**Background**

We supply prosthetic clinics from a catalogue. They ask for a complete left above-knee leg with a battery-powered, microprocessor-controlled knee, which a clinic can fit to one wearer. Wearers fall most often on stairs, on slopes and while sitting down, and they tire of sockets that are too loose by evening.

**Goals**

- Carry a wearer of up to 136 kg, with 1,500 N on toe or heel at each step and a twist of 50 N m.
- Support the wearer down stairs and onto a chair, yet let the shin swing freely in walking.
- Bend at least 115°, for kneeling and for cars.
- Let the wearer put the leg on while seated, and adjust its fit through the day without tools.
- Let the wearer turn the lower leg aside by hand, to change a shoe. It must not turn by itself.
- Run 40 hours on a charge. If power fails, the knee must not give way.

**Constraints**

- 4,000 legs a year, each socket to its wearer's shape.
- Mass 3.8 kg at most, with liner and shoe.
- Knee sealed to IP67; use from -10 to 40 °C.
- Under trousers: knee and shin housing within 90 mm wide and 120 mm deep.
- Knee centre 500 mm above the ground, within 10 mm, for the reference wearer; other lengths must be possible.
- Clinics combine parts from many suppliers, so the leg uses the standard connections: M6 on a 36 mm square, pyramid couplings with four M8 set screws, and 34 mm tube. Each coupling must tilt at least 6° either way.
- Our cost: 4,000 euros at most, without the limb's model and the fitting.
- We machine, grind, cast, mould, thermoform, print, weld, form sheet, sew, coat and assemble electronics. Suppliers cover heat treatment, composites, forgings, gears and orthopaedic components.

# The design

**What the knee must hold**

1. **Load cases.** The wearer weighs 136 × 9.81 = 1,334 N. On stairs all of it may act 0.15 m behind the knee: 200 N m at about 70° of bend. On the way to a chair each leg takes half, 0.2 m behind: 133 N m at 90°. At push-off, 1,500 N on the toe acts 138 mm ahead of the knee and straightens it with 207 N m. I take 400°/s as the fastest swing.

2. **Brake the knee, don't drive it.** A motor could lift the wearer, but one 0.2 m stair takes 1,334 × 0.2 = 267 J. A 3.6 V, 2.0 Ah cell holds 26 kJ, or fewer than 100 stairs. So the wearer swings the shin, and an oil damper resists through two valves. Forty hours then allow a mean of 50 mA.

3. **Damper size.** The bore is 25 mm. At the relief valve's 270 bar it holds 491 mm² × 27 MPa = 13.3 kN. The crank's lever is 19 mm at 70° and 10.1 mm at 90°, which gives 252 and 134 N m. A 20 mm bore would give only 86 N m at 90°.

4. **Crank position.** The 27 mm crank stands 70° behind the thigh's line and passes dead centre at 109°. At 45° dead centre would come at 134°, beyond full bend. But its pin would then lie 19 mm above the knee axis, where the coupling's seat is at 17 mm, and the toe would pull the damper with 11.8 kN, not 8.6. With the knee straight, the rod would also pass 17.6 mm from the knee axis, where the head's barrel round the axle and the lock nut need 15 + 8 = 23. As drawn, the knee is hardly braked beyond 109°, where the controller opens both valves, and a wearer could fall. Before release the crank must go to 60°, which puts dead centre at 119°, and the stop to 116°, with the valves braking up to it. The pin would then lie 13.5 mm above the knee axis, where its 10 mm hole would break through the head's top at 17 mm, and the damper's stroke would grow from 37 to 41 mm. So head, coupling seat, damper and cast pivot must be worked out anew, the lock nut be moved or made smaller, and the rod eye's 15 mm shank be made slimmer, as the rod would pass the knee axis at only 21.9 mm.

5. **Two valves, one for each direction.** Bending and straightening need different resistance within one stride. Each valve is a rotary spool with opposed slots, so that the oil's side loads cancel. A 15 mm gear motor turns it through 105° in 0.12 s at 900°/s. Its rated 0.015 N m faces an estimated 0.008 N m to start, still to be tested. A fast swing moves the piston at up to 188 mm/s, or 93 ml/s, so the ports are 4 mm.

6. **Room for the oil.** The rod displaces 2.9 ml. About 30 ml of oil grows by 2.2 ml between -10 and 80 °C. A spring-loaded accumulator below the working bore gives 7.4 ml.

**A shin that fits under trousers**

7. **Housing.** One hollow frame carries knee, damper and tube clamp. Carbon lay-up would be lighter, but 4,000 hand-laid shells a year don't suit the cost aim. A cutter couldn't clear the inside of a solid block through the rear opening. So the frame is investment cast in A356 round a soluble core and heat-treated to T6. Its 2 mm skin is thickened at the knee, the opening, the pivot and the clamp. I estimate 90 to 100 MPa at the pivot under the toe load, and 145 in the axle's bores at the damper's full force, against a yield of 185; only a fatigue test can settle it.

8. **Battery in the axle.** Damper and electronics fill the shin. A hollow 22 mm axle takes the 18.6 × 54 mm cell. Two sealed needle bearings, 22 × 28 × 14, share the 13.3 kN; their static rating needs checking. The axle is stainless 420 at 55 HRC, softer than the 58 that needles want, so it must change to 440C, and its life be tested.

9. **End stops.** When the knee is straight the piston meets a polyurethane ring. A steel collar on the rod lands 0.6 mm later. At full bend, the head's horns squeeze a pad and then land on the frame.

**Connections that clinics know**

10. **Couplings.** The toe's 207 N m acts over 35 mm, from the dome's centre to the screws, so one set screw can take 5.9 kN. In steel, the knee head, the turning joint's housing and the three receivers would weigh 0.73 kg; in titanium their 93 cm³ weigh 0.41. So they are Ti-6Al-4V, though it works against the cost aim. Annealed, it yields at 830 MPa, against 250 in a pyramid's neck. The spring foot is bought complete with its pyramid, rated for 136 kg, because composite leaves are a specialist's product; we mould only its foam shell.

11. **Turning the shin aside.** A flanged ring runs between a housing and a bronze nut above the knee. A spring wedges a tapered tooth into the ring's notch. Pressing a button by 6 mm frees it, and the lock engages once a turn. Bare titanium would gall as it turns, so the ring carries a baked film of molybdenum disulphide, 8 µm thick, on its flange and where it turns in the nut's bore. The flange has a play of 15 µm on each face, and the bore 70 µm all round. Tooth and notch stay bare, since a taper of 3° needs friction to hold.

**A socket that follows the limb**

12. **Shell and sail.** A closed rigid socket can't shrink with the limb. Here a shell wraps the front, and cloth closes the back; three straps draw the cloth in. A lanyard pulls the liner home while the wearer sits. The shell is 8 mm polypropylene, vacuum-formed over the limb's model, since hand lamination of every socket would cost more labour. Aluminium ferrules carry the screws' clamping force through the floor, so the plastic can't creep under it.

13. **Offset.** The socket's front is steep and its back slopes. Setting its lower end 36 mm forward centres the brim over the knee. That is also one hole pitch, so the two middle screws serve both faces of a 9 mm plate. A 3 mm spacer lies beneath it.

**Wires that survive the swing**

14. The damper rocks by 12°. Its leads cross to the frame in slack loops near the lower pivot and join by screw-locked M8 and M5 plugs; their life in flexing is still to be tested. The strain gauge has its own screened cable. The board sits in a gasketed case behind the shin's front wall. A reserve capacitor lets the controller set stance resistance if the cell fails.

**How it is made**

- Frame: investment cast, then machined where it seats, runs or couples. Its soluble core needs a way out, which the rear opening gives.
- Knee head: milled from titanium, since we can't cast that without a vacuum.
- Most damper parts, receivers, axle and pins: turned or milled; steel running faces are ground.
- Covers, end-stop cushions and cases: injection moulded, with draft.
- Gaskets, foam pads and edge guards: die-cut. Straps and sail: cut and sewn.
- Tube: sawn to length, 142 mm here.
- Bought: spring foot, liner, shoe, cell, motors, bearings, seals, relief valve and sensors.

**Assembly and service**

1. Build the damper, fill it under vacuum and plug it. Then fit the accumulator's spring, the base, gauge, motors and hood.
2. Fit the electronics, charging socket, stop pad and angle sensor in the frame.
3. Build the turning joint and the socket on the head, pin the head to the damper's rod, lower all this in, press the axle through and pin the lower pivot.
4. Join the plugs, insert the cell and snap on the caps.
5. Clamp the tube and foot. The fitter then aligns the leg.

To change the cell, both caps come off: it is unplugged at the inner side and drawn out at the outer.

**Check against the brief**

The model doesn't yet have the changes still due before release: it has the crank at 70°, the stop at 130°, the axle of 420 steel and the 8 mm shell.

- 136 kg, 1,500 N and 50 N m: to be tested, above all the cast frame in fatigue and the tube clamp's grip under the twist.
- Stairs and chair: 252 N m at 70° against 200, and 134 at 90° against 133, so there is no margin at a chair. At 100° only 64 N m remain. With the crank at 60°, levers of 14.9 and 10.1 mm give 197 and 134 N m, so only a low chair stays without margin; a wider bore or a higher relief pressure must be worked out for it. To be tested with wearers.
- Free swing: to be tested.
- Bend: met, 130° against 115, and still 116° once the crank and stop are moved.
- Seated donning and daily fit: provided by lanyard and straps; to be tested with wearers.
- Turning aside: to be tested, with the film's life and whether the lock ever lets go by itself. One button frees it, but the socket must clear the housing as it turns; I plan on 70° of bend.
- 40 hours: to be tested; it needs a mean of 50 mA.
- Power failure: missed in deep bends, to be tested in the rest. Near 109° no valve setting can hold the knee, and beyond it the controller leaves both valves open. With the crank at 60° the dead centre lies beyond the stop, but the lever still shrinks to 1.5 mm at 116°, or 20 N m. The last degrees therefore stay missed, and clinics must teach wearers to kneel with their weight on the other leg. Whether that is enough must be asked of the buyer and is still open; if not, the crank needs a longer lever at full bend.
- Mass: missed, at an estimated 4.1 kg against 3.8: 4.03 for the pieces and 0.03 for the oil. Before release the 8 mm shell must become thinner. It weighs 0.48 kg, and to save the other 0.26 by itself it would have to come below 4 mm. Whether so thin a shell, open at the back, carries the wearer must be worked out and tested, or mass be found elsewhere. Titanium's price must be worked out too.
- IP67: to be tested.
- -10 to 40 °C: the oil's growth fits, as it and the rod take 2.2 + 2.9 = 5.1 ml of 7.4; the rest is to be tested.
- Housing: met, 81 mm over the caps against 90, and 105 mm deep against 120.
- Knee height: met, 502 mm to the ground under the ankle and 506 to the lowest tread, both between 490 and 510. The tube sets other lengths.
- Connections and tilt: met, with M6 on a 36 mm square, four M8 set screws to a pyramid, 34 mm tube, and 7° either way against 6; past 3° the fitter takes a longer and a shorter set screw.
- 4,000 a year and 4,000 euros: not costed; the shop's capacity and the price must be worked out before release. Each socket takes its shape from its wearer's model. The cast frame and formed socket serve the cost aim; titanium does not.

design.py (build123d, millimetres) builds the pieces and their assembly, and ends with product, the parts list, where each made piece names the folder of its shop programs. Its other words: bodies: what moves as one, the first standing still; joins: how the copies of a body hold; joints: a tree, each at 0 in the pose drawn; after: joints that move first; holds_by: the pair that keeps a setting, or hand, or load; lifted: off the floor for this move; stops: copies that meet at the end of a range; loops: pins that close a linkage; springs: their two ends; cables: drawn only; order: each copy with the way it comes from, and how far; show: about six seconds of the product at work; stands: false if it is held, hung or bolted down; comes_out: pulls right out; tube: a soft hose that may be pinched shut; bends: pressed aside as the other moves; in_place: wound, tied or threaded where it sits; posed: set so for the photo, and falls to its stop; yearly: how many are made in a year; spec: the ratings, loads, sizes and flows of such a product; turn: leaves its place by turning; drives: what moves each axis; tools: tool points with their payload; harnesses: wires and cables with their ends, holds and runs, cut to length. Part 1 of 4:

FILE: design.py
"""Left above-knee prosthesis: sail socket, rotation adapter, microprocessor-controlled hydraulic knee, tube and spring foot."""
import functools
import math
from bisect import bisect
from itertools import accumulate

from build123d import *


sin, cos, tan = (lambda angle, f=f: f(math.radians(angle)) for f in (math.sin, math.cos, math.tan))
SIDES = (-1, 1)

# ---- Pose. In each link z runs toward the hip, x to the rear and y toward the other leg.
KNEE_Z, SHIN_LEAN, TOE_OUT = 436, 38, 12
FLEXION, FLEXION_MAX = 120, 130
ANKLE_DROP, SOLE_DROP = 360, 502  # from the knee axis

# ---- Knee frame, about the knee axis. Rows: z, half width, front, back, fullness (back, front), widest line, and the side's scoop: front crease, rear crease, depth.
FRAME_ROWS = [(-256, 21, -21, 30, (2.2, 2), 0, 10, 28, 0.8), (-232, 22, -24, 31, (2.2, 2.1), 0, 11.5, 29, 1.2), (-212, 24.5, -27.5, 34, (2.2, 2.3), 1, 12.5, 31.5, 1.6),
              (-181, 30, -32, 44, (2.3, 2.6), 4, 13.5, 40, 2.2), (-150, 34, -37, 53, (2.6, 2.9), 6, 13, 48, 3.2), (-115, 36, -40.5, 58.5, (2.8, 3.1), 6, 10, 53, 4.2),
              (-80, 36, -42, 59, (2.8, 3.2), 2, 5, 53, 3.7), (-48, 35.3, -42.5, 55, (2.5, 3.2), -3, -2, 49, 1.4), (-38, 36.2, -44.5, 54, (2.4, 3.2), -3, -4, 48, 0.7),
              (-27, 37.5, -47, 53, (2.2, 3.2), -2, -7, 47, 0.1), (-15, 37.5, -47, 53, (2, 3.1), 0, -8, 47, 0), (2, 37.5, -45, 52, (2, 3), 0, -8, 46, 0), (22, 35, -40, 50, (2, 3), 0, -8, 44, 0)]
FRAME_WALL, FRAME_FILLET = 2, 1
FOOT_OF_WALL = {-256: 1.5, -232: 1.5, -212: 1.5, -181: 0.5}  # z: what the wall gains toward the clamp's slit
FRAME_TOP, FRAME_BOTTOM, FRAME_FLOOR, CLAMP_TOP, CLAMP_BACK = 18.5, FRAME_ROWS[0][0], -216, -193, 24
FRAME_SIDES, SIDE_SKEW = [(32, 30), (28.5, -16), (28.5, -40), (32.5, -80), (36, -118)], 7  # y, z: the sides' inner faces, which close in toward the rear
BEAD_T, BEAD_BACK_T, BEAD_W = 5, 2.5, 6  # inside the rear opening's edge
CHEEK_Y, CHEEK_R, CHEEK_X = 24.1, 19.5, 3
OPENING, CALF_R, CALF_ARC = [(11, -39), (51, -98)], 40, 34  # the rear opening's edge runs straight, then rounds into the calf
LIP_Z, LIP_R = -114, 17  # the opening's round foot
GUARD_T, GUARD_W = 1.5, 3
PIVOT_X, PIVOT_Z, PIVOT_D = 4, -181, 10
PIVOT_BOSS_D, PIVOT_BOSS_Y, PIVOT_SEAT_D, PIVOT_SEAT_Y = 18.5, 15.5, 16, 28
PIVOT_RIB, PIVOT_RIB_W = [(21, PIVOT_Z), (36, PIVOT_Z), (36, -140), (33, -140), (21, -172)], 8  # y, z
TUBE_D, TUBE_WALL, TUBE_TOP = 34, 2, -196  # standard 34 mm prosthetic tube
CLAMP_X, CLAMP_ZS, CLAMP_SEAT_Y, CLAMP_BORE, SLIT_W, SLIT_SAW, SLIT_SAW_D = 22.5, (-226, -244), 6, 9, 2, (41, -254), 100
SLIT_END_Z, SLIT_END_D = -207, 7  # a drilled hole rounds the slit's end
CAP_R, CAP_TAIL_R, CAP_TAIL_X, CAP_SEAT_Y, CAP_H, CAP_WALL = 14.5, 4.5, -23, 35.5, 5, 1.5
CAP_GRIP, CAP_UNDERCUT = 1.6, 0.4
CAP_RIM, CAP_BOSS_Y, CAP_BOSS_DRAFT = 1.5, 37.2, 15
LEAD_HOLE_X, LEAD_HOLE_D = -20, 6
SHELF_TOP, SHELF_T = -20, 5
COVER_H, COVER_CLEAR_R, COVER_END_X = 5, 27, -7
PORT_X, PORT_Z, PORT_SLOPE, PORT_WALL, JACK_D, JACK_HOLE = 43.5, -179, 18, 5, 8, 8.1
FLAP_L, FLAP_W, FLAP_H, FLAP_PEG_D, FLAP_PEG_X = 32, 14, 3.5, 4, -11

# ---- Socket, in the thigh's frame. Rows: z, half width, front, back, widest line, fullness. Its rear half is a cone, so the sail lies flat.
SOCKET_ROWS = [(75, 34, -70, -2, -36, 3.2), (105, 41, -77, 5, -36, 2.4), (140, 50, -85, 20, -35, 2), (180, 55, -93, 31.5, -29, 2),
               (220, 60, -98, 43, -23, 2), (300, 70, -100, 66, -11, 2), (420, 85, -102, 100.5, 7, 2)]
SOCKET_WALL, MODEL_ROUND, ANCHOR_ROUND, CLOTH_T = 8, 2, 2, 1.5
SOCKET_END, SOCKET_X = SOCKET_ROWS[0][0], SOCKET_ROWS[0][4]
SHELL_EDGE = [(13, 85), (2, 96), (-2, 108), (-5, 123), (-10, 139), (-12, 160), (-5, 235), (2, 290), (8, 345), (10, 378), (2, 397), (-24, 403), (-56, 399), (-80, 389), (-97, 368), (-108, 340)]
GROIN_SKEW, GROIN_EDGE = 25, [(-60, 410), (-43, 362), (-21, 324), (4, 303), (28, 298)]  # seen aslant from the front: the inner wall ends below the crotch
SAIL_FROM, SAIL_TO, SAIL_RISE, TAPE_TO = 80, 282, (165, 240), 101  # angles run from the front, round the outer side
SAIL_LOW = [(0, 142), (45, 146), (102, 160)]  # angle from the back, z
SAIL_HIGH = [(80, 396), (98, 386), (113, 369), (133, 346), (155, 322), (180, 308), (225, 296), (282, 292)]
CUFF_W, BINDING_W, HEM_FROM, HEM_TO = 24, 26, (118, 108), 240
WEB_W = 25  # standard webbing
STRAP_FROM, TAIL_TO, CHAFE_TO = -117, -25, (104, 100, 98)
STRAPS = [[(STRAP_FROM, 180), (-78, 173), (0, 140), (50, 152), (104, 179)], [(STRAP_FROM, 218), (-60, 224), (0, 240), (55, 261), (100, 272)],
          [(STRAP_FROM, 262), (-60, 280), (0, 314), (55, 339), (98, 359)]]  # angle, z
BUCKLE_ANGLES, BUCKLE_SPAN, BUCKLE_BAR, FOLD_LEAD = (50, 55, 55), 11, 2.4, 6
SAIL_SCREWS = [(90, 172), (95, 222), (92, 270), (91, 313), (90, 356), (89, 384)]  # angle, z
POST_D, POST_L, STRAP_GAP = 5, 10, 0.1
SPOT_D, SPOT_DEEP = 9.5, 0.2  # under the screws that bear on the shell itself
THREAD_D, SEAM_IN = 0.6, 2.5
LANYARD_X, LANYARD_LIFT, LANYARD_END, LANYARD_SLOT, LANYARD_LOOP, RIVET_AT = -32, 5, 92, 107, 302, 329
HOOK_FROM, HOOK_L, HOOK_W, SLOT_L, SLOT_W = 116, 148, 20, WEB_W + 5, 12  # the lanyard runs through the shell's slot with its tape on
SLOT_ROUND, TAB_SEAT_D, TAB_LIFT = 5.5, 10, 9  # the tab stands as high as the lanyard lies over the cross straps
LOOP_WIRE, LOOP_SPAN, FOLD_R, RIVET_D, RIVET_GRIP = 3, 9, 1.5, 5, 15
LANYARD_PATH = [(LANYARD_LOOP - LANYARD_END, -180, FOLD_R), (LANYARD_LOOP - LANYARD_SLOT - 4, 83, 2), (45.5, 90, 2), (12.7, 0, 0)]  # straight, bend, radius
FOLD_PATH = [(FOLD_LEAD, 180, FOLD_R), (FOLD_LEAD, 0, 0)]
TAB_PATH = [(26, 205, FOLD_R), (5.3, -25, 5), (18, 0, 0)]
ANCHOR_W, ANCHOR_CORNER, ANCHOR_T, ANCHOR_BORE, FERRULE_D, FERRULE_WALL = 52, 14, 12, 24, 10, 1.5
PUCK_D, PUCK_H, PUCK_CHANNEL, PUCK_SCREWS = 56, 18, 14, [(-18, 0), (0, 18)]
PAD_D, PAD_T, LINER_T, SEAT_BONE_Z = 62, 10, 3, 305
LINER_EDGE = [(64, 290), (57, 318), (46, 342), (28, 368), (2, 393), *SHELL_EDGE[-5:]]  # level with the brim
ANCHOR_Z = SOCKET_END + SOCKET_WALL
PUCK_Z = ANCHOR_Z + ANCHOR_T
PAD_Z = PUCK_Z + PUCK_H

# ---- Shoe and foot shell, from the ground under the ankle. Rows: x, outer side, inner side, bottom, top, fullness (above, below), widest line.
UPPER_ROWS = [(-183, -39, 45, 19, 65, (2.5, 5), 40), (-118, -45, 46, 16, 71, (2.35, 5), 36), (-98, -47, 46, 16, 80, (2.2, 5), 36), (-65, -44, 43, 19, 103, (2.1, 5), 40),
              (-30, -41, 40, 22, 126, (2.3, 5), 46), (8, -41, 41, 25, 136, (2.8, 5), 52), (79, -38, 38, 24, 122, (2.8, 5), 52)]
COLLAR = [(-44, 140), (-44, 118), (-39, 108), (-26, 101), (-12, 92), (5, 88), (20, 92), (35, 99), (52, 102), (70, 102), (95, 99)]
COLLAR_PAD = [(-31, 29, 104, 1.5), (-21, 34, 98, 2.5), (-10, 37, 92, 3.5), (5, 38, 90, 4.5), (20, 36, 94, 5.5), (36, 30, 100, 6.5), (50, 20, 102, 7.5), (59, 0, 103, 8)]  # x, y, z, radius
COLLAR_BAND = (COLLAR[:7] + [(30, 97)], [(31, 90), (21, 80), (4, 78), (-16, 86), (-31, 98), (-45, 104), (-48, 118), (-48, 140)])
HEEL_COUNTER = ([(-49, 103), (-40, 94), (-28, 82), (-9, 69), (10, 66), (36, 76), (60, 88), (95, 92)], [(95, 36), (40, 34), (5, 34)], [(3, 37), (-16, 47), (-27, 60), (-48, 79), (-64, 92)])
COUNTER_WINDOWS = ([(21, 54), (46, 42), (70, 48), (65, 77)], [(-8, 53), (8, 43), (30, 37), (10, 47)], [(-46, 80), (-25, 62), (-9, 58), (-28, 70)])
TOE_BAND = ([(-176, 80), (-175, 60), (-170, 55), (-163, 52)], [(-163, 50), (-164, 40)], [(-162, 41), (-150, 47), (-137, 50), (-122, 54), (-109, 63), (-102, 72)],
            [(-100, 73), (-88, 78), (-72, 85), (-58, 90)], [(-58, 120), (-131, 120)], [(-131, 72), (-128, 68), (-119, 67), (-108, 71)],
            [(-110, 69), (-116, 63), (-126, 59), (-141, 57), (-157, 58), (-166, 61), (-168, 80)])
THROAT = (-124, 17)  # where the laced opening begins, and its half width
SADDLE = ([(-126, 31), (-111, 40), (-101, 53), (-96, 62)], [(-101, 65), (-81, 74), (-64, 80), (-48, 83)], [(-40, 78), (-10, 48)], [(-20, 46), (-50, 39), (-83, 35), (-112, 30)])
SADDLE_WINDOWS = ([(-96, 41), (-42, 51), (-66, 61), (-83, 65)], [(-80, 70), (-48, 68), (-31, 63), (-53, 78)])
RAND = [(-98, 34), (-82, 34), (-66, 35), (-49, 37.5), (-33, 41), (-19, 44), (-8, 41), (2, 36)]  # piping over the sole
SOLE_ROWS = [(-185, -43, 49), (-140, -45, 50), (-100, -50, 49), (-65, -47, 46), (-35, -44, 43), (0, -45, 44), (40, -45, 44), (82, -42, 42)]  # x, outer side, inner side
SOLE_ENDS, SOLE_ROUND, GROOVE_DEEP, WELT_H, BEAD_H = (41, 44), 14, 3, 8, 16
TREAD_LINE = [(-185, 29), (-165, 15), (-135, 3), (-100, 2), (-65, 7), (-38, 12), (-10, 0), (25, -4), (55, -1), (82, 11.5)]
MIDSOLE_LINE = [(-185, 42), (-170, 36), (-150, 29), (-125, 24), (-85, 25), (-45, 28), (0, 28), (45, 28), (82, 35)]
GROOVES = [(-178, 35), (-167, 35), (-153, 30), (-136, 25), (-119, 15), (-102, 5), (-86, 5), (-70, -5), (-56, -5), (-20, -10), (-5, -20), (11, -20), (27, -25), (44, -30), (61, -35), (73, -35)]  # x, lean
TONGUE, TONGUE_R = (-44, 118), 12
EYELETS, LACE_D = [(-119, 23), (-104, 23), (-88, 24), (-72, 26), (-57, 29), (-44, 31)], 5  # x, y
KNOT = (-55, -5, 117)
BOW = [[(-68, -13, 110), (-79, -21, 100), (-85, -32, 88), (-83, -40, 81), (-75, -37, 89), (-66, -26, 103), KNOT],
       [(-48, 4, 124), (-40, 17, 130), (-28, 30, 133), (-15, 41, 134), (-12, 40, 128), (-27, 27, 127), (-41, 10, 126), KNOT],
       [(-69, -22, 107), (-76, -35, 95), (-78, -44, 82), (-77, -48, 67), (-73, -50, 50), (-69, -53, 37)],
       [(-58, 12, 116), (-62, 30, 101), (-64, 42, 80), (-63, 48, 58)]]  # two loops and two ends, from the knot
FOOT_ROWS = [(-173, -31, 31, 24.5, 54, (2.4, 5), 37), (-125, -40, 40, 20, 62, (2.3, 5), 35), (-100, -42, 42, 20, 74, (2.2, 5), 36), (-65, -39, 39, 23, 96, (2.1, 5), 41),
             (-30, -36, 36, 26, 119, (2.3, 5), 47), (8, -37, 37, 28, 131, (2.8, 5), 52), (74, -34, 34, 29, 116, (2.8, 5), 54)]
FOOT_TOP, FOOT_RIM_H, FOOT_RIM_T, SOLE_RIM, SOLE_RIM_W, SOCK_T = 106, 5, 0.8, 3.5, 5, 0.7
WELL_X, WELL_L, WELL_W, WELL_R, TOE_POCKET, ROOF_END = 6, 73, 53, 22, 18, (-19, 103)  # the shell's room
SOCK_ROWS = [(FOOT_TOP, 5, 41, 29), (109, 4, 39, 29), (113, 3, 35, 29), (118, 2, 32, 28), (123, 0, 28, 27), (128, 0, 26.5, 26.4)]  # z, middle, half length, half width

# ---- Spring foot: bought whole, with its pyramid, ankle block, laminated leaves and heel wedges. Its inside is drawn as such feet are built
BLADE_Z, BLADE_SLOPE, BLADE_W, BLADE_T, BLADE_WAIST, HEEL_T, ROOT_R, TIP_R = 109, 32, 46, 7.5, 6, 6, 22, 18
BLADE_PATH = [(55, 0, 0), (55, 0, 0), (23, 40, 82), (10, 0, 0)]  # straight, bend, radius
BLADE_TAPER = [(0, BLADE_T), (55, BLADE_T), (110, BLADE_WAIST), (133, BLADE_WAIST), (205, 3.5)]  # under 1,230 N the toe gives 25 mm and the ball 18; a step of 1,500 N stresses it to 420 MPa of 1,400
HEEL_PATH = [(26, -52, 50), (47, 26, 50), (10, 0, 0)]
HEEL_FROM, TOE_SLIT_FROM, TOE_SLIT_W = 137, 142, 3
SEAT_END, SEAT_RUN_OUT = 42, 120  # the block's seat rolls away from the leaf on this radius, and presses it with 60 MPa at the toe's full load
BLADE_BOLTS, HEEL_BOLTS = [(15, s * 13) for s in SIDES], [(125, s * 13.5) for s in SIDES]
BLOCK_R, BLOCK_H, BLOCK_TAP, BLOCK_NECK = 25, 49, 14.5, 4
PLINTH_R, PLINTH_H, PLINTH_WEB, PLINTH_TAP, PLINTH_BORE, PLINTH_BOLTS = 18, 9, 4, 10, 14, [(s * 10, 0) for s in SIDES]  # the pyramid's foot, sunk in the block
ANKLE_BLOCK = [(0, -BLOCK_H), (BLOCK_R, -BLOCK_H), (BLOCK_R, -13), (20, -BLOCK_NECK, 0, 11), (PLINTH_R, -BLOCK_NECK, 0.4), (PLINTH_R, -PLINTH_H), (0, -PLINTH_H)]
WEDGE_T, WEDGE_ON_BLADE, WEDGE_ON_HEEL = 20, (44, 66), (-24, -48)

# ---- Pyramid coupling: the modular prosthetic standard, with four M8 screws. z = 0 is the foot of the dome.
# The toe's 210 N m is 5.9 kN on one screw and 250 MPa in a neck's root; the annealed titanium, of about 36 HRC, yields at 830.
DOME_R, DOME_Z, PYRAMID_R, PYRAMID_TOP, PYRAMID_NECK, FLANK, FLANK_ROOT, COUPLING_HRC = 30, -22, 10.5, 17.5, 5.6, 14, 3, 36
dome = lambda r: DOME_Z + math.sqrt(DOME_R ** 2 - r ** 2)
groove = lambda r, root, z, width: [(r, z), (root, z), (root, z + width), (r, z + width)]
crown = lambda r, z=0: [(r, z + dome(r)), (PYRAMID_R, z + dome(PYRAMID_R), 0, DOME_R), (PYRAMID_R, z + PYRAMID_TOP, 0.5), (0, z + PYRAMID_TOP)]
PYRAMID = [(0, -PLINTH_H), (PLINTH_R - 0.06, -PLINTH_H, 0.5), *crown(PLINTH_R - 0.06)]
RECEIVER_R, RECEIVER_BORE, CAVITY_W, CAVITY_R, CAVITY_TOP, SCREW_Z, SCREW_L, TILT = 20.5, 12, 27.4, 6.5, 19, 13, 14, 7
SEAT = [(RECEIVER_BORE, dome(RECEIVER_BORE)), (17, dome(17), 0, -DOME_R), (17.6, dome(17)), (RECEIVER_R, 4.4)]
SPIGOT_Z, SPIGOT_TOP, SPIGOT_R, SPIGOT_ROOT, SHOULDER_R = 22, 64, TUBE_D / 2 - TUBE_WALL - 0.06, 1, 19.5
ANKLE_RECEIVER = [*SEAT, (RECEIVER_R, 16), (SHOULDER_R, 17.5), *groove(SHOULDER_R, SHOULDER_R - 0.5, 18.5, 1.5), (SHOULDER_R, SPIGOT_Z, 1), (SPIGOT_R + SPIGOT_ROOT, SPIGOT_Z),
                  (SPIGOT_R, SPIGOT_Z + SPIGOT_ROOT, 0, -SPIGOT_ROOT), (SPIGOT_R, SPIGOT_TOP, 0.6), (13.5, SPIGOT_TOP), (RECEIVER_BORE, SPIGOT_Z + 6)]
TUBE_L = TUBE_TOP + ANKLE_DROP - SPIGOT_Z
TUBE = [(TUBE_D / 2 - TUBE_WALL, 0, 0.9), (TUBE_D / 2, 0), (TUBE_D / 2, TUBE_L), (TUBE_D / 2 - TUBE_WALL, TUBE_L)]

# ---- Four-hole face: the prosthetic standard, M6 on a 36 mm square.
FOUR_HOLE, PLATE_W, PLATE_T, SPACER_T, SPACER_BORE, FLANGE_Z, SINK_D = 36, 52, 9, 3, 24, 14.5, 13.5
FOUR_HOLES = [(a * FOUR_HOLE / 2, b * FOUR_HOLE / 2) for a in SIDES for b in SIDES]
PLATE_R = (PLATE_W - FOUR_HOLE) / 2
SOCKET_RECEIVER = [*SEAT, (RECEIVER_R, FLANGE_Z), (34, FLANGE_Z), (34, CAVITY_TOP), (RECEIVER_BORE, CAVITY_TOP)]

# ---- Rotation adapter, from the foot of the knee's dome
ROTATOR_H, ROTATOR_R, ROTATOR_ROUND, NOSE_X, NOSE_W, HOLLOW_R = 27, 26.5, 1, -36, 14, 12
RING_D, RING_Z, RING_THREAD_TOP, RING_SEAT = 50, 14, 19, 20.5  # the ring nut is M50 x 1, and is tightened on its seat
RING_BORE_R = RECEIVER_R + 0.07  # the receiver swells in it as the alignment screws are tightened
RIM_Z, RIM_TOP, RIM_IN, RIM_OUT, RIM_PLAY = 18.5, 22.5, 17, 23, 0.015
ROOF_Z = RIM_TOP + RIM_PLAY
PLUNGER_D, PLUNGER_TRAVEL, PLUNGER_END, BUTTON_D, BUTTON_FLOOR, BUTTON_SEAT = 3, 6, 44, 8, 28, 40
TOOTH_W, TOOTH_H, TOOTH_FROM, TOOTH_TO, TOOTH_TAPER, TOOTH_PLAY, CHANNEL_END, CHANNEL_R = 8, 2.5, 16.4, 22, 3, 0.03, 24, 2
ROTATOR_RECEIVER = [*SEAT, (RECEIVER_R, RIM_Z), (RIM_OUT, RIM_Z), (RIM_OUT, RIM_TOP, 0.3), (RIM_IN, RIM_TOP), (RIM_IN, RIM_Z), (RECEIVER_BORE, RIM_Z)]
ROTATOR_HOUSING = [(0, ROTATOR_H), (HOLLOW_R, ROTATOR_H), (HOLLOW_R, ROOF_Z), (RIM_OUT + 0.15, ROOF_Z), (RIM_OUT + 0.15, RING_SEAT), (RING_D / 2 + 0.1, RING_SEAT),
                   (RING_D / 2 + 0.1, RING_THREAD_TOP), (RING_D / 2, RING_THREAD_TOP), (RING_D / 2, RING_Z), (37.5, RING_Z), (37.5, ROTATOR_H + dome(20)), *crown(20, ROTATOR_H)]
RING_NUT = [(RING_BORE_R, RING_Z), (RING_D / 2, RING_Z), (RING_D / 2, RING_SEAT, 0.5), (RIM_OUT + 0.15, RING_SEAT), (RIM_OUT + 0.15, RIM_Z - RIM_PLAY), (RING_BORE_R, RIM_Z - RIM_PLAY, 0.3)]
STEM_R, STEM_FLAT = PLUNGER_D / 2 - 0.06, PLUNGER_TRAVEL + 2
PLUNGER = [(0, TOOTH_FROM), (4.8, TOOTH_FROM), (4.8, TOOTH_TO), (STEM_R + 0.5, TOOTH_TO), (STEM_R, TOOTH_TO + 0.5, 0, -0.5), (STEM_R, PLUNGER_END, 0.3), (0, PLUNGER_END)]
BUTTON = [(3, BUTTON_FLOOR + PLUNGER_TRAVEL), (BUTTON_D / 2, BUTTON_FLOOR + PLUNGER_TRAVEL), (BUTTON_D / 2, PLUNGER_END, 0.8), (PLUNGER_D / 2, PLUNGER_END), (PLUNGER_D / 2, BUTTON_SEAT), (3, BUTTON_SEAT)]
KEY_SLOT_W, KEY_SLOT_H = 2.5, 1  # for the face spanner

# ---- Knee head and axle, about the knee axis
CRANK_R, CRANK_ANGLE, CRANK_D = 27, 70, 10
on_crank = lambda along, ahead=0: (along * sin(CRANK_ANGLE) + ahead * cos(CRANK_ANGLE), along * cos(CRANK_ANGLE) - ahead * sin(CRANK_ANGLE))
CRANK = on_crank(CRANK_R)
HEAD_TOP, HEAD_Y, HEAD_FILLET, HUB_D, HUB_Y, HORN_FACE, HORN_END, HORN_R = 17, 19.5, 9, 31, 23, 10, 39, 2
HEAD_BODY = [(0, 0, HEAD_TOP), (PLINTH_R - 1.5, HEAD_TOP, 2), (1.5 - PLINTH_R, HEAD_TOP, 2)]
HEAD_ARM = [(*on_crank(0, HORN_FACE - 2), 2), (*on_crank(HORN_END, HORN_FACE - HORN_R), HORN_R), (*CRANK, HEAD_TOP - CRANK[1]), (0, HEAD_TOP - 2, 2)]
SHIELD, SHIELD_Y, SHIELD_ROUND, SHIELD_WALL = [(0, 0, 24.5), (-18, HEAD_TOP - 5.5, 5)], 19, 1.5, 2.5
FORK_W, FORK_FLOOR, FORK_FROM, FORK_TO, FORK_CUTTER_D = 18, 15, -30, 3, 80
CRANK_SHAFT = [(0, -19), (CRANK_D / 2 - 0.01, -19, 0.8), (CRANK_D / 2 - 0.01, 9), (CRANK_D / 2 + 0.013, 10), (CRANK_D / 2 + 0.013, 19, 0.4), (0, 19)]
AXLE_D, AXLE_SEAT, BEARING_D, BEARING_W, BEARING_SEAL_W = 22, 22.5, 28, 14, 3
BEARING_Y = HUB_Y - BEARING_W - 1
THRUST_WASHER = [(AXLE_D / 2 + 0.3, -1), (BEARING_D / 2 + 0.04, -1, 0.2), (BEARING_D / 2 + 0.04, 0), (HUB_D / 2, 0), (HUB_D / 2, 1, 0.6), (AXLE_D / 2 + 0.3, 1)]
CELL_D, CELL_L, CELL_END, CELL_BORE, CELL_PAD_T = 18.6, 54, 24, 19, 10  # IEC 18500, with its protection circuit
AXLE = [(CELL_BORE / 2, -CAP_SEAT_Y - 1.5), (12.5, -CAP_SEAT_Y - 1.5, 0.3), (12.5, -CAP_SEAT_Y), (AXLE_SEAT / 2 + 0.035, -CAP_SEAT_Y), (AXLE_SEAT / 2 + 0.035, -25.2), (AXLE_D / 2 - 0.005, -24.4),
        (AXLE_D / 2 - 0.005, CAP_SEAT_Y, 0.8), (8, CAP_SEAT_Y), (8, CELL_END), (CELL_BORE / 2, CELL_END)]
STOP_W, STOP_T, STOP_L, STOP_SQUEEZE = 8, 3, 2 * HEAD_Y, 0.6
LAND_FROM, LAND_TO = 33, HORN_END + 0.5  # kneeling back with 200 N m, the horns press the frame's land with 5.5 kN, or 44 MPa
SENSOR_SCREW, SENSOR_TAP = (-32, -12), 4.5


# ---- Damper, from its lower pivot along the rod
def damper_length(flexion):
    return math.hypot(CRANK_R * sin(CRANK_ANGLE + flexion) - PIVOT_X, CRANK_R * cos(CRANK_ANGLE + flexion) - PIVOT_Z)


def damper_lean(flexion):
    return math.degrees(math.asin((CRANK_R * sin(CRANK_ANGLE + flexion) - PIVOT_X) / damper_length(flexion)))


BORE_R, JACKET_R, BODY_R, ROD_R = 12.5, 15, 17.5, 4.99  # at the relief valve's 270 bar it brakes 250 N m at 70 degrees, 197 at 80 and 134 at 90
BODY_FOOT, BODY_TOP, BULKHEAD, BORE_FLOOR, SLEEVE_FOOT, SLEEVE_TOP, SEAL_TOP, GLAND_TOP = 14.5, 122, 39.5, 44.3, 49, 108, 123, 128
SEAL_R, SEAL_FLOOR, RETAINER_Z, GLAND_RELIEF = 9, SEAL_TOP - 6, SEAL_TOP + 1.5, 113.5
JACKET_GROOVE_R, JACKET_GROOVE_W, JACKET_RINGS, BACKUP_T = 13.8, 2, (SLEEVE_FOOT + 1, SLEEVE_TOP + 0.8), 1
PAD_X, PAD_Y, BLOCK_FOOT, BLOCK_TOP, RETURN_Z, FLEXION_Z, EXTENSION_Z = 18, 19, 32, 66, 37.3, 46.5, 57
GLAND_THREAD, RETAINER_THREAD, ROD_THREAD, RELIEF_THREAD = 32, 20, 10, 6  # all of pitch 1
RESERVOIR_R, WAIST_FOOT, WAIST_ROOT, GAUGE_L, GAUGE_ARC, GAUGE_T = 15, 21.5, 2, 6, 36, 0.6
GAUGE_Z = (WAIST_FOOT + BLOCK_FOOT) / 2
WAIST = [(27, WAIST_FOOT), (BODY_R + WAIST_ROOT, WAIST_FOOT), (BODY_R, WAIST_FOOT + WAIST_ROOT, 0, -WAIST_ROOT), (BODY_R, BLOCK_FOOT - WAIST_ROOT), (BODY_R + WAIST_ROOT, BLOCK_FOOT, 0, -WAIST_ROOT)]
PORT_RELIEF = [(JACKET_R + deep, EXTENSION_Z + z) for deep, z in ((0, 4), (0.6, 2.3), (0.6, -2.3), (0, -4))]  # ramps of 20 degrees; the sleeve's O-ring passes the port's edge untouched
CYLINDER = [(0, BULKHEAD), (RESERVOIR_R, BULKHEAD), (RESERVOIR_R, BODY_FOOT + 1.3), (RESERVOIR_R + 0.5, BODY_FOOT), (27, BODY_FOOT), *WAIST, (27, BLOCK_FOOT), (27, BLOCK_TOP),
            (BODY_R, BLOCK_TOP), (BODY_R, BODY_TOP, 0.4), (GLAND_THREAD / 2, BODY_TOP), (GLAND_THREAD / 2, 115), (GLAND_THREAD / 2 + 0.2, 115), (GLAND_THREAD / 2 + 0.2, GLAND_RELIEF),
            (15.5, GLAND_RELIEF), (JACKET_R, GLAND_RELIEF - 1), *PORT_RELIEF, (JACKET_R, SLEEVE_FOOT), (BORE_R, SLEEVE_FOOT), (BORE_R, BORE_FLOOR), (0, BORE_FLOOR)]
LAND_R = JACKET_R - 0.03
SLEEVE = [(BORE_R, SLEEVE_FOOT), (LAND_R, SLEEVE_FOOT, 0.4), *groove(LAND_R, JACKET_GROOVE_R, JACKET_RINGS[0], JACKET_GROOVE_W), *groove(LAND_R, 14, 53, 53), (LAND_R, SLEEVE_TOP), (BORE_R, SLEEVE_TOP, 0.7)]
SLEEVE_PORT_W, SLEEVE_PORT_H = 4, 3
GLAND = [(5.2, SLEEVE_TOP, 0.6), (LAND_R, SLEEVE_TOP, 0.3), *groove(LAND_R, JACKET_GROOVE_R, JACKET_RINGS[1], JACKET_GROOVE_W + BACKUP_T), (LAND_R, 115),
         (GLAND_THREAD / 2, 115, 0.6), (GLAND_THREAD / 2, 120.5), (15.3, 120.5), (15.3, BODY_TOP),
         (BODY_R, BODY_TOP), (BODY_R, GLAND_TOP, 1), (RETAINER_THREAD / 2, GLAND_TOP), (RETAINER_THREAD / 2, RETAINER_Z), (RETAINER_THREAD / 2 + 0.2, RETAINER_Z), (RETAINER_THREAD / 2 + 0.2, SEAL_TOP),
         (SEAL_R, SEAL_TOP, 0.25), (SEAL_R, SEAL_FLOOR), (6, SEAL_FLOOR, 0.3), (6, 109), (5.2, 109)]
GLAND_FLATS, WIPER_H, WIPER_LIP, SPANNER_R = 32, 2.5, 1, 9.3
WIPER_Z = GLAND_TOP - WIPER_LIP - WIPER_H
RETAINER = [(5.1, SEAL_TOP), (9.3, SEAL_TOP, 0.3), (9.3, RETAINER_Z - 0.7), (RETAINER_THREAD / 2, RETAINER_Z), (RETAINER_THREAD / 2, GLAND_TOP, 0.4), (6.1, GLAND_TOP, 0.3),
            (6.1, WIPER_Z + WIPER_H), (7, WIPER_Z + WIPER_H), (7, WIPER_Z), (5.1, WIPER_Z)]
EYE_R, EYE_Y, SPRING_FLOOR, SPRING_SEAT_R, BASE_Z, BASE_TOP = 10, 14, 9, 9.3, 10.5, 17
EYE_CORNER, EYE_ROOT = 2, 1.5  # the root's round ends at the rim of the bush's flange
BASE_SCREWS, BASE_CORNER = [(a * 15.5, b * 14.5) for a in SIDES for b in SIDES], 4  # they clock the valve block to the eye
BASE = [(0, -EYE_R - 0.5), (25.5, -EYE_R - 0.5), (25.5, BODY_FOOT), (RESERVOIR_R - 0.03, BODY_FOOT), (RESERVOIR_R - 0.03, BASE_TOP, 0.3), (SPRING_SEAT_R, BASE_TOP), (SPRING_SEAT_R, SPRING_FLOOR), (0, SPRING_FLOOR)]
PISTON_R, PISTON_H, PISTON_HUB, ROD_L, ROD_EYE_L, ROD_EYE_W, ROD_NUT_H = BORE_R - 0.04, 7.5, 12.5, 66.2, 18, FORK_W - 0.2, 5
ROD_NECK_Z, ROD_NECK_W, ROD_NECK_ROUND = ROD_L - ROD_NUT_H - 0.6, 1.9, 1  # the round groove that the eye's thread runs out in
PISTON_SEAL_Z, PISTON_SEAL_W, PISTON_SEAL_R = -5.4, 2.2, 10.05  # ISO 7425 groove
COLLAR_R, COLLAR_FOOT, COLLAR_TOP, COLLAR_ROOT = 8, -3.8, 0.2, 0.8
BUMPER_D, BUMPER_T, BUMPER_GAP, BUMPER_GROOVE_W, BUMPER_GROOVE_H = 21.5, 4, 2, 4, 3.2
ROD_EYE_R, ROD_EYE_SHANK, ROD_EYE_BLEND, ROD_EYE_TAP, ROD_EYE_HOLE = 9, 15, 5.5, 9, 10.5
PISTON = [(ROD_THREAD / 2, -PISTON_HUB), (9, -PISTON_HUB, 0.4), (9, -PISTON_H), (PISTON_R, -PISTON_H, 0.4), *groove(PISTON_R, PISTON_SEAL_R, PISTON_SEAL_Z, PISTON_SEAL_W), (PISTON_R, 0, 0.8),
          (COLLAR_R + 0.1, 0), (COLLAR_R + 0.1, COLLAR_FOOT), (ROD_THREAD / 2, COLLAR_FOOT)]
ROD = [(0, -PISTON_HUB), (ROD_THREAD / 2, -PISTON_HUB, 0.6), *groove(ROD_THREAD / 2, 4.3, COLLAR_FOOT - 1.5, 1.5)[:3], (COLLAR_R, COLLAR_FOOT, 0.3), (COLLAR_R, COLLAR_TOP), (ROD_R + COLLAR_ROOT, COLLAR_TOP),
       (ROD_R, COLLAR_TOP + COLLAR_ROOT, 0, -COLLAR_ROOT), (ROD_R, ROD_NECK_Z - ROD_NECK_W / 2), (ROD_R, ROD_NECK_Z + ROD_NECK_W / 2, 0, -ROD_NECK_ROUND),
       (ROD_R, ROD_L + ROD_EYE_TAP - 1), (4.2, ROD_L + ROD_EYE_TAP - 0.2), (4.2, ROD_L + ROD_EYE_HOLE, 0.3), (0, ROD_L + ROD_EYE_HOLE)]
ACCUMULATOR_R, ACCUMULATOR_H, ACCUMULATOR_RING = RESERVOIR_R - 0.15, 12, 4.7  # the acetal runs free to 130 C
ACCUMULATOR_SEAT, ACCUMULATOR_BOSS_R, ACCUMULATOR_TAP = 6.5, 5.3, 7
ACCUMULATOR = [(0, 0), (ACCUMULATOR_R, 0, 0.4), *groove(ACCUMULATOR_R, RESERVOIR_R - 1.7, ACCUMULATOR_RING - 1.4, 2.8), (ACCUMULATOR_R, 10.5, 0.4), (5, 10.5), (5, ACCUMULATOR_H), (0, ACCUMULATOR_H)]
ROD_IN = damper_length(0) - damper_length(FLEXION)
ROD_SHARE = (ROD_R / RESERVOIR_R) ** 2  # the accumulator's travel for each mm of the rod's
PISTON_Z = damper_length(FLEXION) - ROD_EYE_L - ROD_L
ACCUMULATOR_ENDS, RESERVE = (BASE_TOP, BULKHEAD - ACCUMULATOR_H), 2  # of its 7.4 ml, 1.4 are the reserve, 2.9 take the rod, and 3.1 the oil's growth over 125 K
ACCUMULATOR_Z = ACCUMULATOR_ENDS[1] - RESERVE - ROD_IN * ROD_SHARE

# ---- Valve block: a channel for each direction, from its chamber past a spool to the accumulator, and back through a ball
FLANGE_X, BLOCK_X, BLOCK_Y, BLOCK_ROUND, DECK_Z = 24, 37, 13, 5, 61
VALVE_Y, CHECK_X, SPOOL_X, POCKET_X = 7.6, 23, 31, 34.9
PORT_D, PORT_RING_D, PORT_RING_DEEP = 4, 6.5, 0.8
PORTS = [(-VALVE_Y, FLEXION_Z), (VALVE_Y, EXTENSION_Z), (-VALVE_Y, RETURN_Z), (VALVE_Y, RETURN_Z)]
BLOCK_SCREWS, BLOCK_SCREW_TAP, BLOCK_SCREW_SEAT = [(s * 16, z) for s in SIDES for z in (37, 56)], 7, 5.8
SPOOL_D, SPOOL_HEAD_D, SPOOL_HEAD_H, SPOOL_Z, SPOOL_FLOOR, TANG_W, TANG_PLAY, TANG_FLOOR, LEAD_IN = 7, 8.5, 2.45, 63, 35, 2, 0.02, 0.3, 0.3
METER_W, METER_X, METER_TOP, BALANCE_D, STOP_PIN_D, STOP_PIN_L, STOP_FLAT, VALVE_SHUT = 3.5, 1.1, -4, 1.2, 2, 12, 2.7, 105
TAPER_W, TAPER_FLOOR, TAPER_ANGLE = 0.4, 3, 150  # yielding at 60 degrees a second, the knee brakes 20 N m at 76 degrees of spool, 60 at 86 and 180 at 91
STOP_PIN_SEAT = 2.5
STOP_PINS = [(SPOOL_X + STOP_FLAT + 0.05 + STOP_PIN_D / 2, s * 3.5, SPOOL_Z + 1.2) for s in SIDES]
SPOOL = [(0, -21), (3.49, -21, 0.4), *groove(3.49, 2.64, -3.1, 1.5), (3.49, 0), (4.2, 0), (4.2, SPOOL_HEAD_H), (0, SPOOL_HEAD_H)]
SPOOL_FLATS = [(0, 0, STOP_FLAT), (0, 4, STOP_FLAT), (-4 * sin(VALVE_SHUT), -4 * cos(VALVE_SHUT), STOP_FLAT)]
CHECK_D, CHECK_FLOOR, SEAT_D, BALL_D, BALL_LIFT = 5.5, 42.6, 3.3, 4, 1.3
PLUG_D, PLUG_HEAD, PLUG_L, PLUG_SINK, PLUG_THREAD, PLUG_PITCH, PLUG_KEY, PLUG_RING, PLUG_Z = 6.2, 3.1, 7, 0.4, 6, 0.5, 2.5, -1.75, BLOCK_TOP - 0.05
BALL_Z = CHECK_FLOOR - (CHECK_D - SEAT_D) / 2 * tan(31) + math.sqrt(BALL_D ** 2 - SEAT_D ** 2) / 2
PLUG_TIP = round(BALL_Z + BALL_D / 2 + BALL_LIFT - PLUG_Z, 1)
CHECK_PLUG = [(0, PLUG_TIP), (1.2, PLUG_TIP, 0.3), (1.2, -PLUG_L), (PLUG_THREAD / 2, -PLUG_L, 0.3), *groove(PLUG_THREAD / 2, 2.6, -PLUG_HEAD - 0.8, 0.8)[:3], (3.08, -PLUG_HEAD),
              *groove(3.08, 2.3, PLUG_RING - 0.7, 1.4), (3.08, -0.37), (3.45, 0), (0, 0)]
MOTOR_D, MOTOR_L, MOTOR_PITCH, MOTOR_PLATE_R, MOTOR_PLATE_T = 15, 15, 11, 7.9, 2.5
MOTOR_Z = BLOCK_TOP + MOTOR_PLATE_T
MOTOR_SCREWS = [(SPOOL_X + a * MOTOR_PITCH / 2, s * VALVE_Y) for s in SIDES for a in SIDES]
PLATE_SCREWS, PLATE_SCREW_TAP = [(SPOOL_X + s * 5.8, 0) for s in SIDES], 4.5
PROBE_X, PROBE_D, PROBE_L = 21.3, 2, 8  # the oil's thermistor
HOOD_SCREWS, HOOD_EAR_R, HOOD_EAR_T, HOOD_R, HOOD_H, HOOD_WALL, HOOD_FOOT = [(27, s * 19) for s in SIDES], 2.8, 2.2, 9.4, 27, 1.3, 0.8
HOOD_Z = BLOCK_TOP + HOOD_FOOT
HOOD = [(CHECK_X, -VALVE_Y, CHECK_X - PAD_X), (SPOOL_X, -VALVE_Y, HOOD_R), (SPOOL_X, VALVE_Y, HOOD_R), (CHECK_X, VALVE_Y, CHECK_X - PAD_X)]
HOOD_FLANGE = [HOOD[0], (*HOOD_SCREWS[0], HOOD_EAR_R), *HOOD[1:3], (*HOOD_SCREWS[1], HOOD_EAR_R), HOOD[3]]
DECK = [(PAD_X + 2, -PAD_Y, 2), *HOOD_FLANGE[1:-1], (PAD_X + 2, PAD_Y, 2)]
POT_X, POT_D, POT_H, POT_HOLE = 26, 5.5, 5, 4  # the cup on the hood that the leads are potted in

# ---- Springs: wire, outside, active coils, free length, fitted length
CHECK_SPRING_Z = BALL_Z + 1.38
SPRINGS = {"extension": (1.6, 24, 5.75, 72, round(PISTON_Z - PISTON_H - BORE_FLOOR, 2)), "accumulator": (2, 18, 3.5, 30, round(ACCUMULATOR_Z + ACCUMULATOR_SEAT - SPRING_FLOOR, 2)),
           "check": (0.25, 3.4, 11, 16.7, round(PLUG_Z - PLUG_L - CHECK_SPRING_Z, 2)), "button": (0.5, 5.6, 6, 15, BUTTON_SEAT - BUTTON_FLOOR)}
PIVOT_PIN_L, PIVOT_TAP = 2 * PIVOT_SEAT_Y - 0.1, 10
PIVOT_WASHER = [(2.65, 0), (7.8, 0), (7.8, 2), (6, 3.6), (5.6, 3.6), (2.65, 0.65)]

# ---- Electronics case behind the shin's front wall: x across, y up, z to the rear
CASE_X, CASE_Z, CASE_TILT = -35.8, -90, 3.1
CASE_W, CASE_L, CASE_H, CASE_WALL, CASE_R, GASKET_T, LID_T = 36, 104, 10.4, 1.2, 3, 1, 1.5
INSIDE_ROUND = 0.7  # where the walls of case and hood meet their floors
LID_Z = CASE_H + 0.75 * GASKET_T
BOARD_W, BOARD_L, BOARD_T, BOARD_Z = 32, 74, 1, 5.2
BOARD_SCREWS, LID_SCREWS, EARS = [(0, 27), (0, -26)], [(a * 15, b * 49) for a in SIDES for b in SIDES], [(s * 22.5, 32) for s in SIDES]
SIDE_SCREWS, SIDE_EAR_R, TOP_PLUG_X = [(s * 19.8, 0) for s in SIDES], 2.8, 6
EAR_R, EAR_TAP, NOTCH_W, NOTCH_H, NOTCH_LEAN, NOTCH_Y, NOTCH_XS = 3.6, 5.5, 3.8, 4, 5, 44, (-7.7, 4.4, 10.5)
WINDOW_AT, WINDOW_W, WINDOW_L, WINDOW_LAP = (-8, 7), 13, 28, 2.4  # over the aerial and the sounder

SHIN = Pos(0, 0, KNEE_Z) * Rot(0, SHIN_LEAN, 0)
THIGH = SHIN * Rot(0, FLEXION, 0)
ANKLE = SHIN * Pos(0, 0, -ANKLE_DROP) * Rot(0, 0, TOE_OUT)
FOOT = ANKLE * Pos(0, 0, ANKLE_DROP - SOLE_DROP)
PORT = Pos(PORT_X, 0, PORT_Z) * Rot(0, 90 + PORT_SLOPE, 0)
LIP = Pos(OPENING[1][0], 0, LIP_Z + LIP_R) * Rot(0, 90, 0)
CASE = Pos(CASE_X, 0, CASE_Z) * Rot(0, -CASE_TILT, 0) * Plane.YZ.location
LAND = Rot(0, CRANK_ANGLE + FLEXION_MAX, 0) * Pos(HORN_FACE, 0, 0) * Rot(0, -90, 0)
STOP = LAND * Pos(LAND_FROM - 0.5 - STOP_W / 2, 0, STOP_SQUEEZE - STOP_T)
DAMPER = SHIN * Pos(PIVOT_X, 0, PIVOT_Z) * Rot(0, damper_lean(FLEXION), 0)
ROTATOR = THIGH * Pos(0, 0, HEAD_TOP)
SOCKET_BASE = ROTATOR * Pos(0, 0, ROTATOR_H)
BLADE = FOOT * Pos(0, 0, BLADE_Z) * Rot(0, -BLADE_SLOPE, 180) * Pos(-BLADE_W / 2, 0, -BLADE_T)
HEEL = BLADE * Pos(HEEL_FROM, 0, -HEEL_T) * Rot(0, 0, 180)
ON_FLOOR, HANGING = (Align.CENTER, Align.CENTER, Align.MIN), (Align.CENTER, Align.CENTER, Align.MAX)
FLIP, FORWARD = Rot(180, 0, 0), Rot(0, -90, 0)


# ---------------------------------------------------------------- shared features
def outward(x, y, z):
    """A place whose z points away from the middle plane."""
    return Pos(x, y, z) * Rot(-90 if y > 0 else 90, 0, 0)


def edges_at(piece, z):
    return piece.edges().filter_by(lambda edge: all(abs((edge @ share).Z - z) < 0.01 for share in (0, 0.5, 1)))


def corners(profile):
    """A turned piece's profile, anticlockwise: (radius, z), (radius, z, chamfer), or (radius, z, 0, R) at the end of an arc. Gives (radius, z, R)."""
    out = []
    for k, (r, z, *more) in enumerate(profile):
        if len(more) == 1:
            for r1, z1, *_ in (profile[k - 1], profile[(k + 1) % len(profile)]):
                share = more[0] / math.hypot(r1 - r, z1 - z)
                out.append((r + (r1 - r) * share, z + (z1 - z) * share, 0))
        else:
            out.append((r, z, more[1] if more else 0))
    return out


def half_section(profile):
    points, edges = corners(profile), []
    for (r0, z0, _), (r1, z1, radius) in zip(points[-1:] + points, points):
        a, b = Vector(r0, 0, z0), Vector(r1, 0, z1)
        if radius:
            bulge = radius - math.copysign(math.sqrt(radius ** 2 - (b - a).dot(b - a) / 4), radius)
            edges.append(Edge.make_three_point_arc(a, (a + b) / 2 + Vector(z1 - z0, 0, r0 - r1).normalized() * bulge, b))
        else:
            edges.append(Edge.make_line(a, b))
    return Face(Wire(edges))


def hull(circles):
    """The outline stretched round circles (x, y, radius), given anticlockwise."""
    pairs = list(zip(circles, circles[1:] + circles[:1]))
    normals = [math.degrees(math.atan2(b[1] - a[1], b[0] - a[0]) - math.acos((a[2] - b[2]) / math.dist(a[:2], b[:2]))) for a, b in pairs]
    on = lambda c, angle: (c[0] + c[2] * cos(angle), c[1] + c[2] * sin(angle))
    edges = []
    for k, (a, b) in enumerate(pairs):
        before, after = normals[k - 1], normals[k]
        edges += [Edge.make_three_point_arc(on(a, before), on(a, before + (after - before) % 360 / 2), on(a, after)), Edge.make_line(on(a, after), on(b, after))]
    return Face(Wire(edges))


def strip(path, t, taper=None):
    """A bent strip's side view, and the place where each of its flats ends. It starts along x with its underside on z = 0; taper: its thickness along its length."""
    here, run, ends, sides = Location(), 0, [], ([], [])
    thick = lambda s: blend(taper, s)[0] if taper else t
    for straight, angle, radius in path:
        ends.append(here * Pos(straight, 0, 0))
        centre = radius + t if angle > 0 else -radius
        turned = [(ends[-1] * Pos(0, 0, centre) * Rot(0, -angle * f, 0) * Pos(0, 0, -centre), run + straight + centre * math.radians(angle * f)) for f in (0, 0.5, 1)]
        for share, edges in enumerate(sides):
            a, *arc = [(place * Pos(0, 0, share * thick(s))).position for place, s in ((here, run), *turned)]
            edges += [Edge.make_line(a, arc[0])] + ([Edge.make_three_point_arc(*arc)] if angle else [])
        here, run = turned[-1]
    return Face(Wire([*sides[0], Edge.make_line(here.position, (here * Pos(0, 0, thick(run))).position), *sides[1], Edge.make_line((0, 0, t), (0, 0, 0))])), ends


def side_face(curve, *rest):
    """A side view's region: a spline, closed through the other points."""
    points = [Vector(x, 0, z) for x, z in curve]
    rim = [points[-1], *(Vector(x, 0, z) for x, z in rest), points[0]]
    return Face(Wire([Edge.make_spline(points), *(Edge.make_line(a, b) for a, b in zip(rim, rim[1:]))]))


def blend(rows, s, level=False):
    """The row at s, on curves through the rows that never overshoot them; level: they start flat."""
    rates = [[(v - u) / (b[0] - a[0]) for u, v in zip(a, b)] for a, b in zip(rows, rows[1:])]
    slopes = [[0] * len(rates[0]) if level else rates[0], *([2 * p * q / (p + q) if p * q > 0 else 0 for p, q in zip(a, b)] for a, b in zip(rates, rates[1:])), rates[-1]]
    k = min(max(bisect([r[0] for r in rows], s) - 1, 0), len(rows) - 2)
    h = rows[k + 1][0] - rows[k][0]
    t = (s - rows[k][0]) / h
    return [(1 + 2 * t) * (1 - t) ** 2 * a + t * (1 - t) ** 2 * h * p + t * t * (3 - 2 * t) * b + t * t * (t - 1) * h * q
            for a, b, p, q in zip(rows[k], rows[k + 1], slopes[k], slopes[k + 1])][1:]

def outline(x, y0, y1, z0, z1, above, below, mid):
    """A sculpted body's section at x: two half superellipses that meet on the widest line."""
    y, half, edges = (y0 + y1) / 2, (y1 - y0) / 2, []
    for high, power in ((z1 - mid, above), (z0 - mid, below)):
        turns = [k * math.pi / 400 for k in range(401)]
        rise = [abs(math.sin(t)) ** (2 / power) if 0 < k < 400 else 0 for k, t in enumerate(turns)]
        fine = [(x, y + half * math.copysign(abs(math.cos(t)) ** (2 / power), math.cos(t)), mid + high * r) for t, r in zip(turns, rise)]
        run = [0, *accumulate(math.dist(a, b) for a, b in zip(fine, fine[1:]))]
        spots = [(bisect(run, s := run[-1] * k / 12) - 1, s) for k in range(1, 12)]
        points = [Vector(fine[0]), *(Vector(fine[i]) + (Vector(fine[i + 1]) - Vector(fine[i])) * ((s - run[i]) / (run[i + 1] - run[i])) for i, s in spots), Vector(fine[-1])]
        ways = [Vector(0, 0, way * high).normalized() * (run[-1] / 12) for way in (1, -1)]
        edges.append(Edge.make_spline(points, ways, parameters=list(range(13)), scale=False))
    return Wire(edges)


def scooped_outline(x, y0, y1, z0, z1, above, below, mid, first, second, deep):
    """The same section, scooped on each side between two creases; the scoop is deepest a third of the way back."""
    def half_of(upper):
        return (z1 - mid, above) if upper else (mid - z0, below)

    def point(angle):
        high, power = half_of(sin(angle) > 0)
        r = (abs(cos(angle)) ** power + abs(sin(angle)) ** power) ** (-1 / power)
        return Vector(x, (y1 - y0) / 2 * r * cos(angle), mid + high * r * sin(angle))

    def angle_at(z):
        high, power = half_of(z > mid)
        return math.degrees(math.atan2((z - mid) / high, (1 - abs((z - mid) / high) ** power) ** (1 / power)))
    a, b, edges = angle_at(first), angle_at(second), []
    scoop, plain = lambda u: 27 / 4 * deep * u * (1 - u) ** 2, lambda u: 0
    for start, end, count, dent in ((a, b, 6, scoop), (b, 180 - b, 8, plain), (180 - b, 180 - a, 6, lambda u: scoop(1 - u)), (180 - a, 360 + a, 18, plain)):
        inward = Vector(1, 0, 0).cross(point(end) - point(start)).normalized()
        shares = [k / count for k in range(count + 1)]
        edges.append(Edge.make_spline([point(start + (end - start) * u) + inward * dent(u) for u in shares], parameters=shares))
    return Wire(edges)


def sculpted(rows, wall=0, domes=(0, 0), section=outline, at=Plane.XY, count=24):
    """A smooth solid along x through rows; with wall, the room inside it. domes: depths over which its ends close."""
    rows = [(*r[:5], *r[5], *r[6:]) for r in rows]
    near = [(rows[max(k - 1, 0)], rows[min(k + 1, len(rows) - 1)]) for k in range(len(rows))]
    rows = [(r[0], *(r[i] + wall * math.hypot(1, (b[i] - a[i]) / (b[0] - a[0])) * (1 if i % 2 else -1) for i in range(1, 5)), *r[5:]) for r, (a, b) in zip(rows, near)]
    for way, depth in zip((1, -1), domes):
        if depth:
            (x, y0, y1, z0, z1, above, below, mid), *rest = rows[::way]
            y = (y0 + y1) / 2
            dome = [(x + way * (wall + (depth - wall) * (1 - math.sqrt(1 - f * f))), y + (y0 - y) * f, y + (y1 - y) * f, mid + (z0 - mid) * f, mid + (z1 - mid) * f, above, below, mid)
                    for f in (0.12, 0.2, 0.3, 0.4, 0.5, 0.6, 0.7, 0.8, 0.87, 0.93, 0.97, 0.99, 1)]
            rows = (dome + rest)[::way]
    run = [0, *accumulate(math.hypot(b[0] - a[0], max(abs(v - u) for u, v in zip(a[1:5], b[1:5]))) for a, b in zip(rows, rows[1:]))]
    table = [(s, *r) for s, r in zip(run, rows)]
    return Solid.make_loft([at * section(*blend(table, run[-1] * k / (count - 1))) for k in range(count)])


# ---------------------------------------------------------------- knee frame and its covers
@functools.cache
def frame_skin(wall=0):
    gains = [FOOT_OF_WALL.get(z, 0) * bool(wall) for z, *_ in FRAME_ROWS]
    rows = [(z, gain - half, half - gain, front + gain, back - gain, n, mid, *(x - (wall + gain) * (x - mid) / (back - mid) for x in creases), deep)
            for gain, (z, half, front, back, n, mid, *creases, deep) in zip(gains, FRAME_ROWS)]
    return sculpted(rows, wall, section=scooped_outline, at=Plane((0, 0, 0), x_dir=(0, 0, 1), z_dir=(1, 0, 0)), count=36)


def frame_side():
    """The frame seen from the side: flat top, round cheek, notch, sloping opening, round calf and rounded clamp lug."""
    with BuildSketch(Plane.XZ) as side:
        with BuildLine():
            cheek = CenterArc((CHEEK_X, 0), FRAME_TOP, 90, -125)
            Spline(cheek @ 1, (10, -25), OPENING[0], tangents=(cheek % 1, Vector(OPENING[1]) - Vector(OPENING[0])))
            edge = Line(*OPENING)
            calf = JernArc(edge @ 1, edge % 1, CALF_R, -CALF_ARC)
            Polyline(calf @ 1, calf @ 1 + 30 * (calf % 1), (70, FRAME_BOTTOM + 14), (33, FRAME_BOTTOM + 14))
            RadiusArc((33, FRAME_BOTTOM + 14), (18, FRAME_BOTTOM - 1), 15)
            Polyline((18, FRAME_BOTTOM - 1), (-60, FRAME_BOTTOM - 1), (-60, FRAME_TOP), cheek @ 0)
        make_face()
    return side.sketch


def teardrop(grow=0):
    return hull([(0, 0, CAP_R + grow), (CAP_TAIL_X, 0, CAP_TAIL_R + grow)])


def frame_stiffening():
    """What stands inside the thin wall: thick sides and a bead that flange the rear opening, ribbed bosses for the damper, the clamp's top and the shelf"""
    across = lambda x, s, points: Face(Wire.make_polygon([(x, s * y, z) for y, z in points]))
    sunk = STOP_SQUEEZE - STOP_T
    lip = [(LAND * Pos(along, 0, z)).position for along, z in ((LAND_TO, -3), (LAND_TO, 0), (LAND_FROM, 0), (LAND_FROM, sunk), (LAND_FROM - 0.5 - STOP_W, sunk))]
    shelf = [(-60, 0, SHELF_TOP), (-60, 0, SHELF_TOP - SHELF_T), (-40, 0, SHELF_TOP - SHELF_T), *lip, (lip[-1].X - 4, 0, SHELF_TOP)]
    with BuildPart() as inside:
        with Locations(guard_plane()):
            Box(110, 80, 2 * BEAD_W, align=(Align.MIN, Align.CENTER, Align.CENTER))
        add(Pos(BEAD_T - BEAD_BACK_T, 0) * frame_skin(BEAD_T), mode=Mode.SUBTRACT)
        for s in SIDES:
            extrude(across(0, s, [*FRAME_SIDES, (60, FRAME_SIDES[-1][1]), (60, FRAME_SIDES[0][1])]), amount=70, dir=(cos(SIDE_SKEW), -s * sin(SIDE_SKEW), 0), both=True)
            extrude(across(PIVOT_X, s, PIVOT_RIB), amount=PIVOT_RIB_W / 2, both=True)
            loft([Plane.XZ.offset(s * (PIVOT_BOSS_Y + deep)) * hull([(PIVOT_X, PIVOT_Z, PIVOT_BOSS_D / 2 + grow), (PIVOT_X, CLAMP_TOP - 5, PIVOT_BOSS_D / 2 + 6 + grow)]) for deep, grow in ((0, 0), (20, 3))])
        with Locations((CLAMP_BACK, 0, CLAMP_TOP)):
            Box(70, 70, 30, align=(Align.MAX, Align.CENTER, Align.MAX))
        extrude(Face(Wire.make_polygon(shelf)), amount=40, both=True)  # its lip has a land for the head's horns, and a rebate for their pad
    return inside.part


@functools.cache
def frame_room(stock=0):
    """The hollow of the frame; stock is left on the cheeks for milling"""
    with BuildPart() as room:
        add(frame_skin(FRAME_WALL))
        split(bisect_by=Plane.XY.offset(FRAME_FLOOR))
        add(frame_stiffening(), mode=Mode.SUBTRACT)
        with Locations(*[outward(CHEEK_X, s * (CHEEK_Y - stock), 0) for s in SIDES]):
            Cylinder(CHEEK_R, 20, align=ON_FLOOR, mode=Mode.SUBTRACT)
        with Locations(*[CASE * Pos(x, y, LID_Z) for x, y in EARS]):
            Cone(4, 3.2, 20, align=HANGING, mode=Mode.SUBTRACT)
        with BuildSketch(Plane(PORT).offset(-PORT_WALL)):
            SlotOverall(FLAP_L + 4, FLAP_W + 3)
        extrude(amount=12, mode=Mode.SUBTRACT)
        with Locations((0, 0, CLAMP_TOP + 0.5)):
            Cylinder(TUBE_D / 2 - TUBE_WALL, CLAMP_TOP + 10 - FRAME_BOTTOM, align=HANGING)
        within = lambda plane: room.edges().filter_by(lambda edge: all(abs(plane.to_local_coords(edge @ share).Z) < 0.01 for share in (0, 0.5, 1)))
        fillet([within(Plane.XY.offset(z)).sort_by(Axis.X)[0] for z in (SHELF_TOP, SHELF_TOP - SHELF_T, CLAMP_TOP)], FRAME_FILLET)
        fillet([within(Plane.YZ.offset(PIVOT_X + s * PIVOT_RIB_W / 2)).filter_by_position(Axis.Z, PIVOT_Z, PIVOT_RIB[2][1]).sort_by(Axis.Y)[k] for s in SIDES for k in (0, -1)], FRAME_FILLET)
    return room.part


@functools.cache
def frame_outside():
    with BuildPart() as outside:
        add(frame_skin())
        extrude(frame_side(), amount=50, both=True, mode=Mode.INTERSECT)
        with Locations(LIP):
            Cylinder(LIP_R, 10, align=ON_FLOOR, mode=Mode.SUBTRACT)
        for s in SIDES:  # a level rim all round each cap
            loft([outward(0, s * (CAP_BOSS_Y - deep), 0) * teardrop(CAP_RIM + deep * tan(CAP_BOSS_DRAFT)) for deep in (0, 5.5)])
    return outside.part
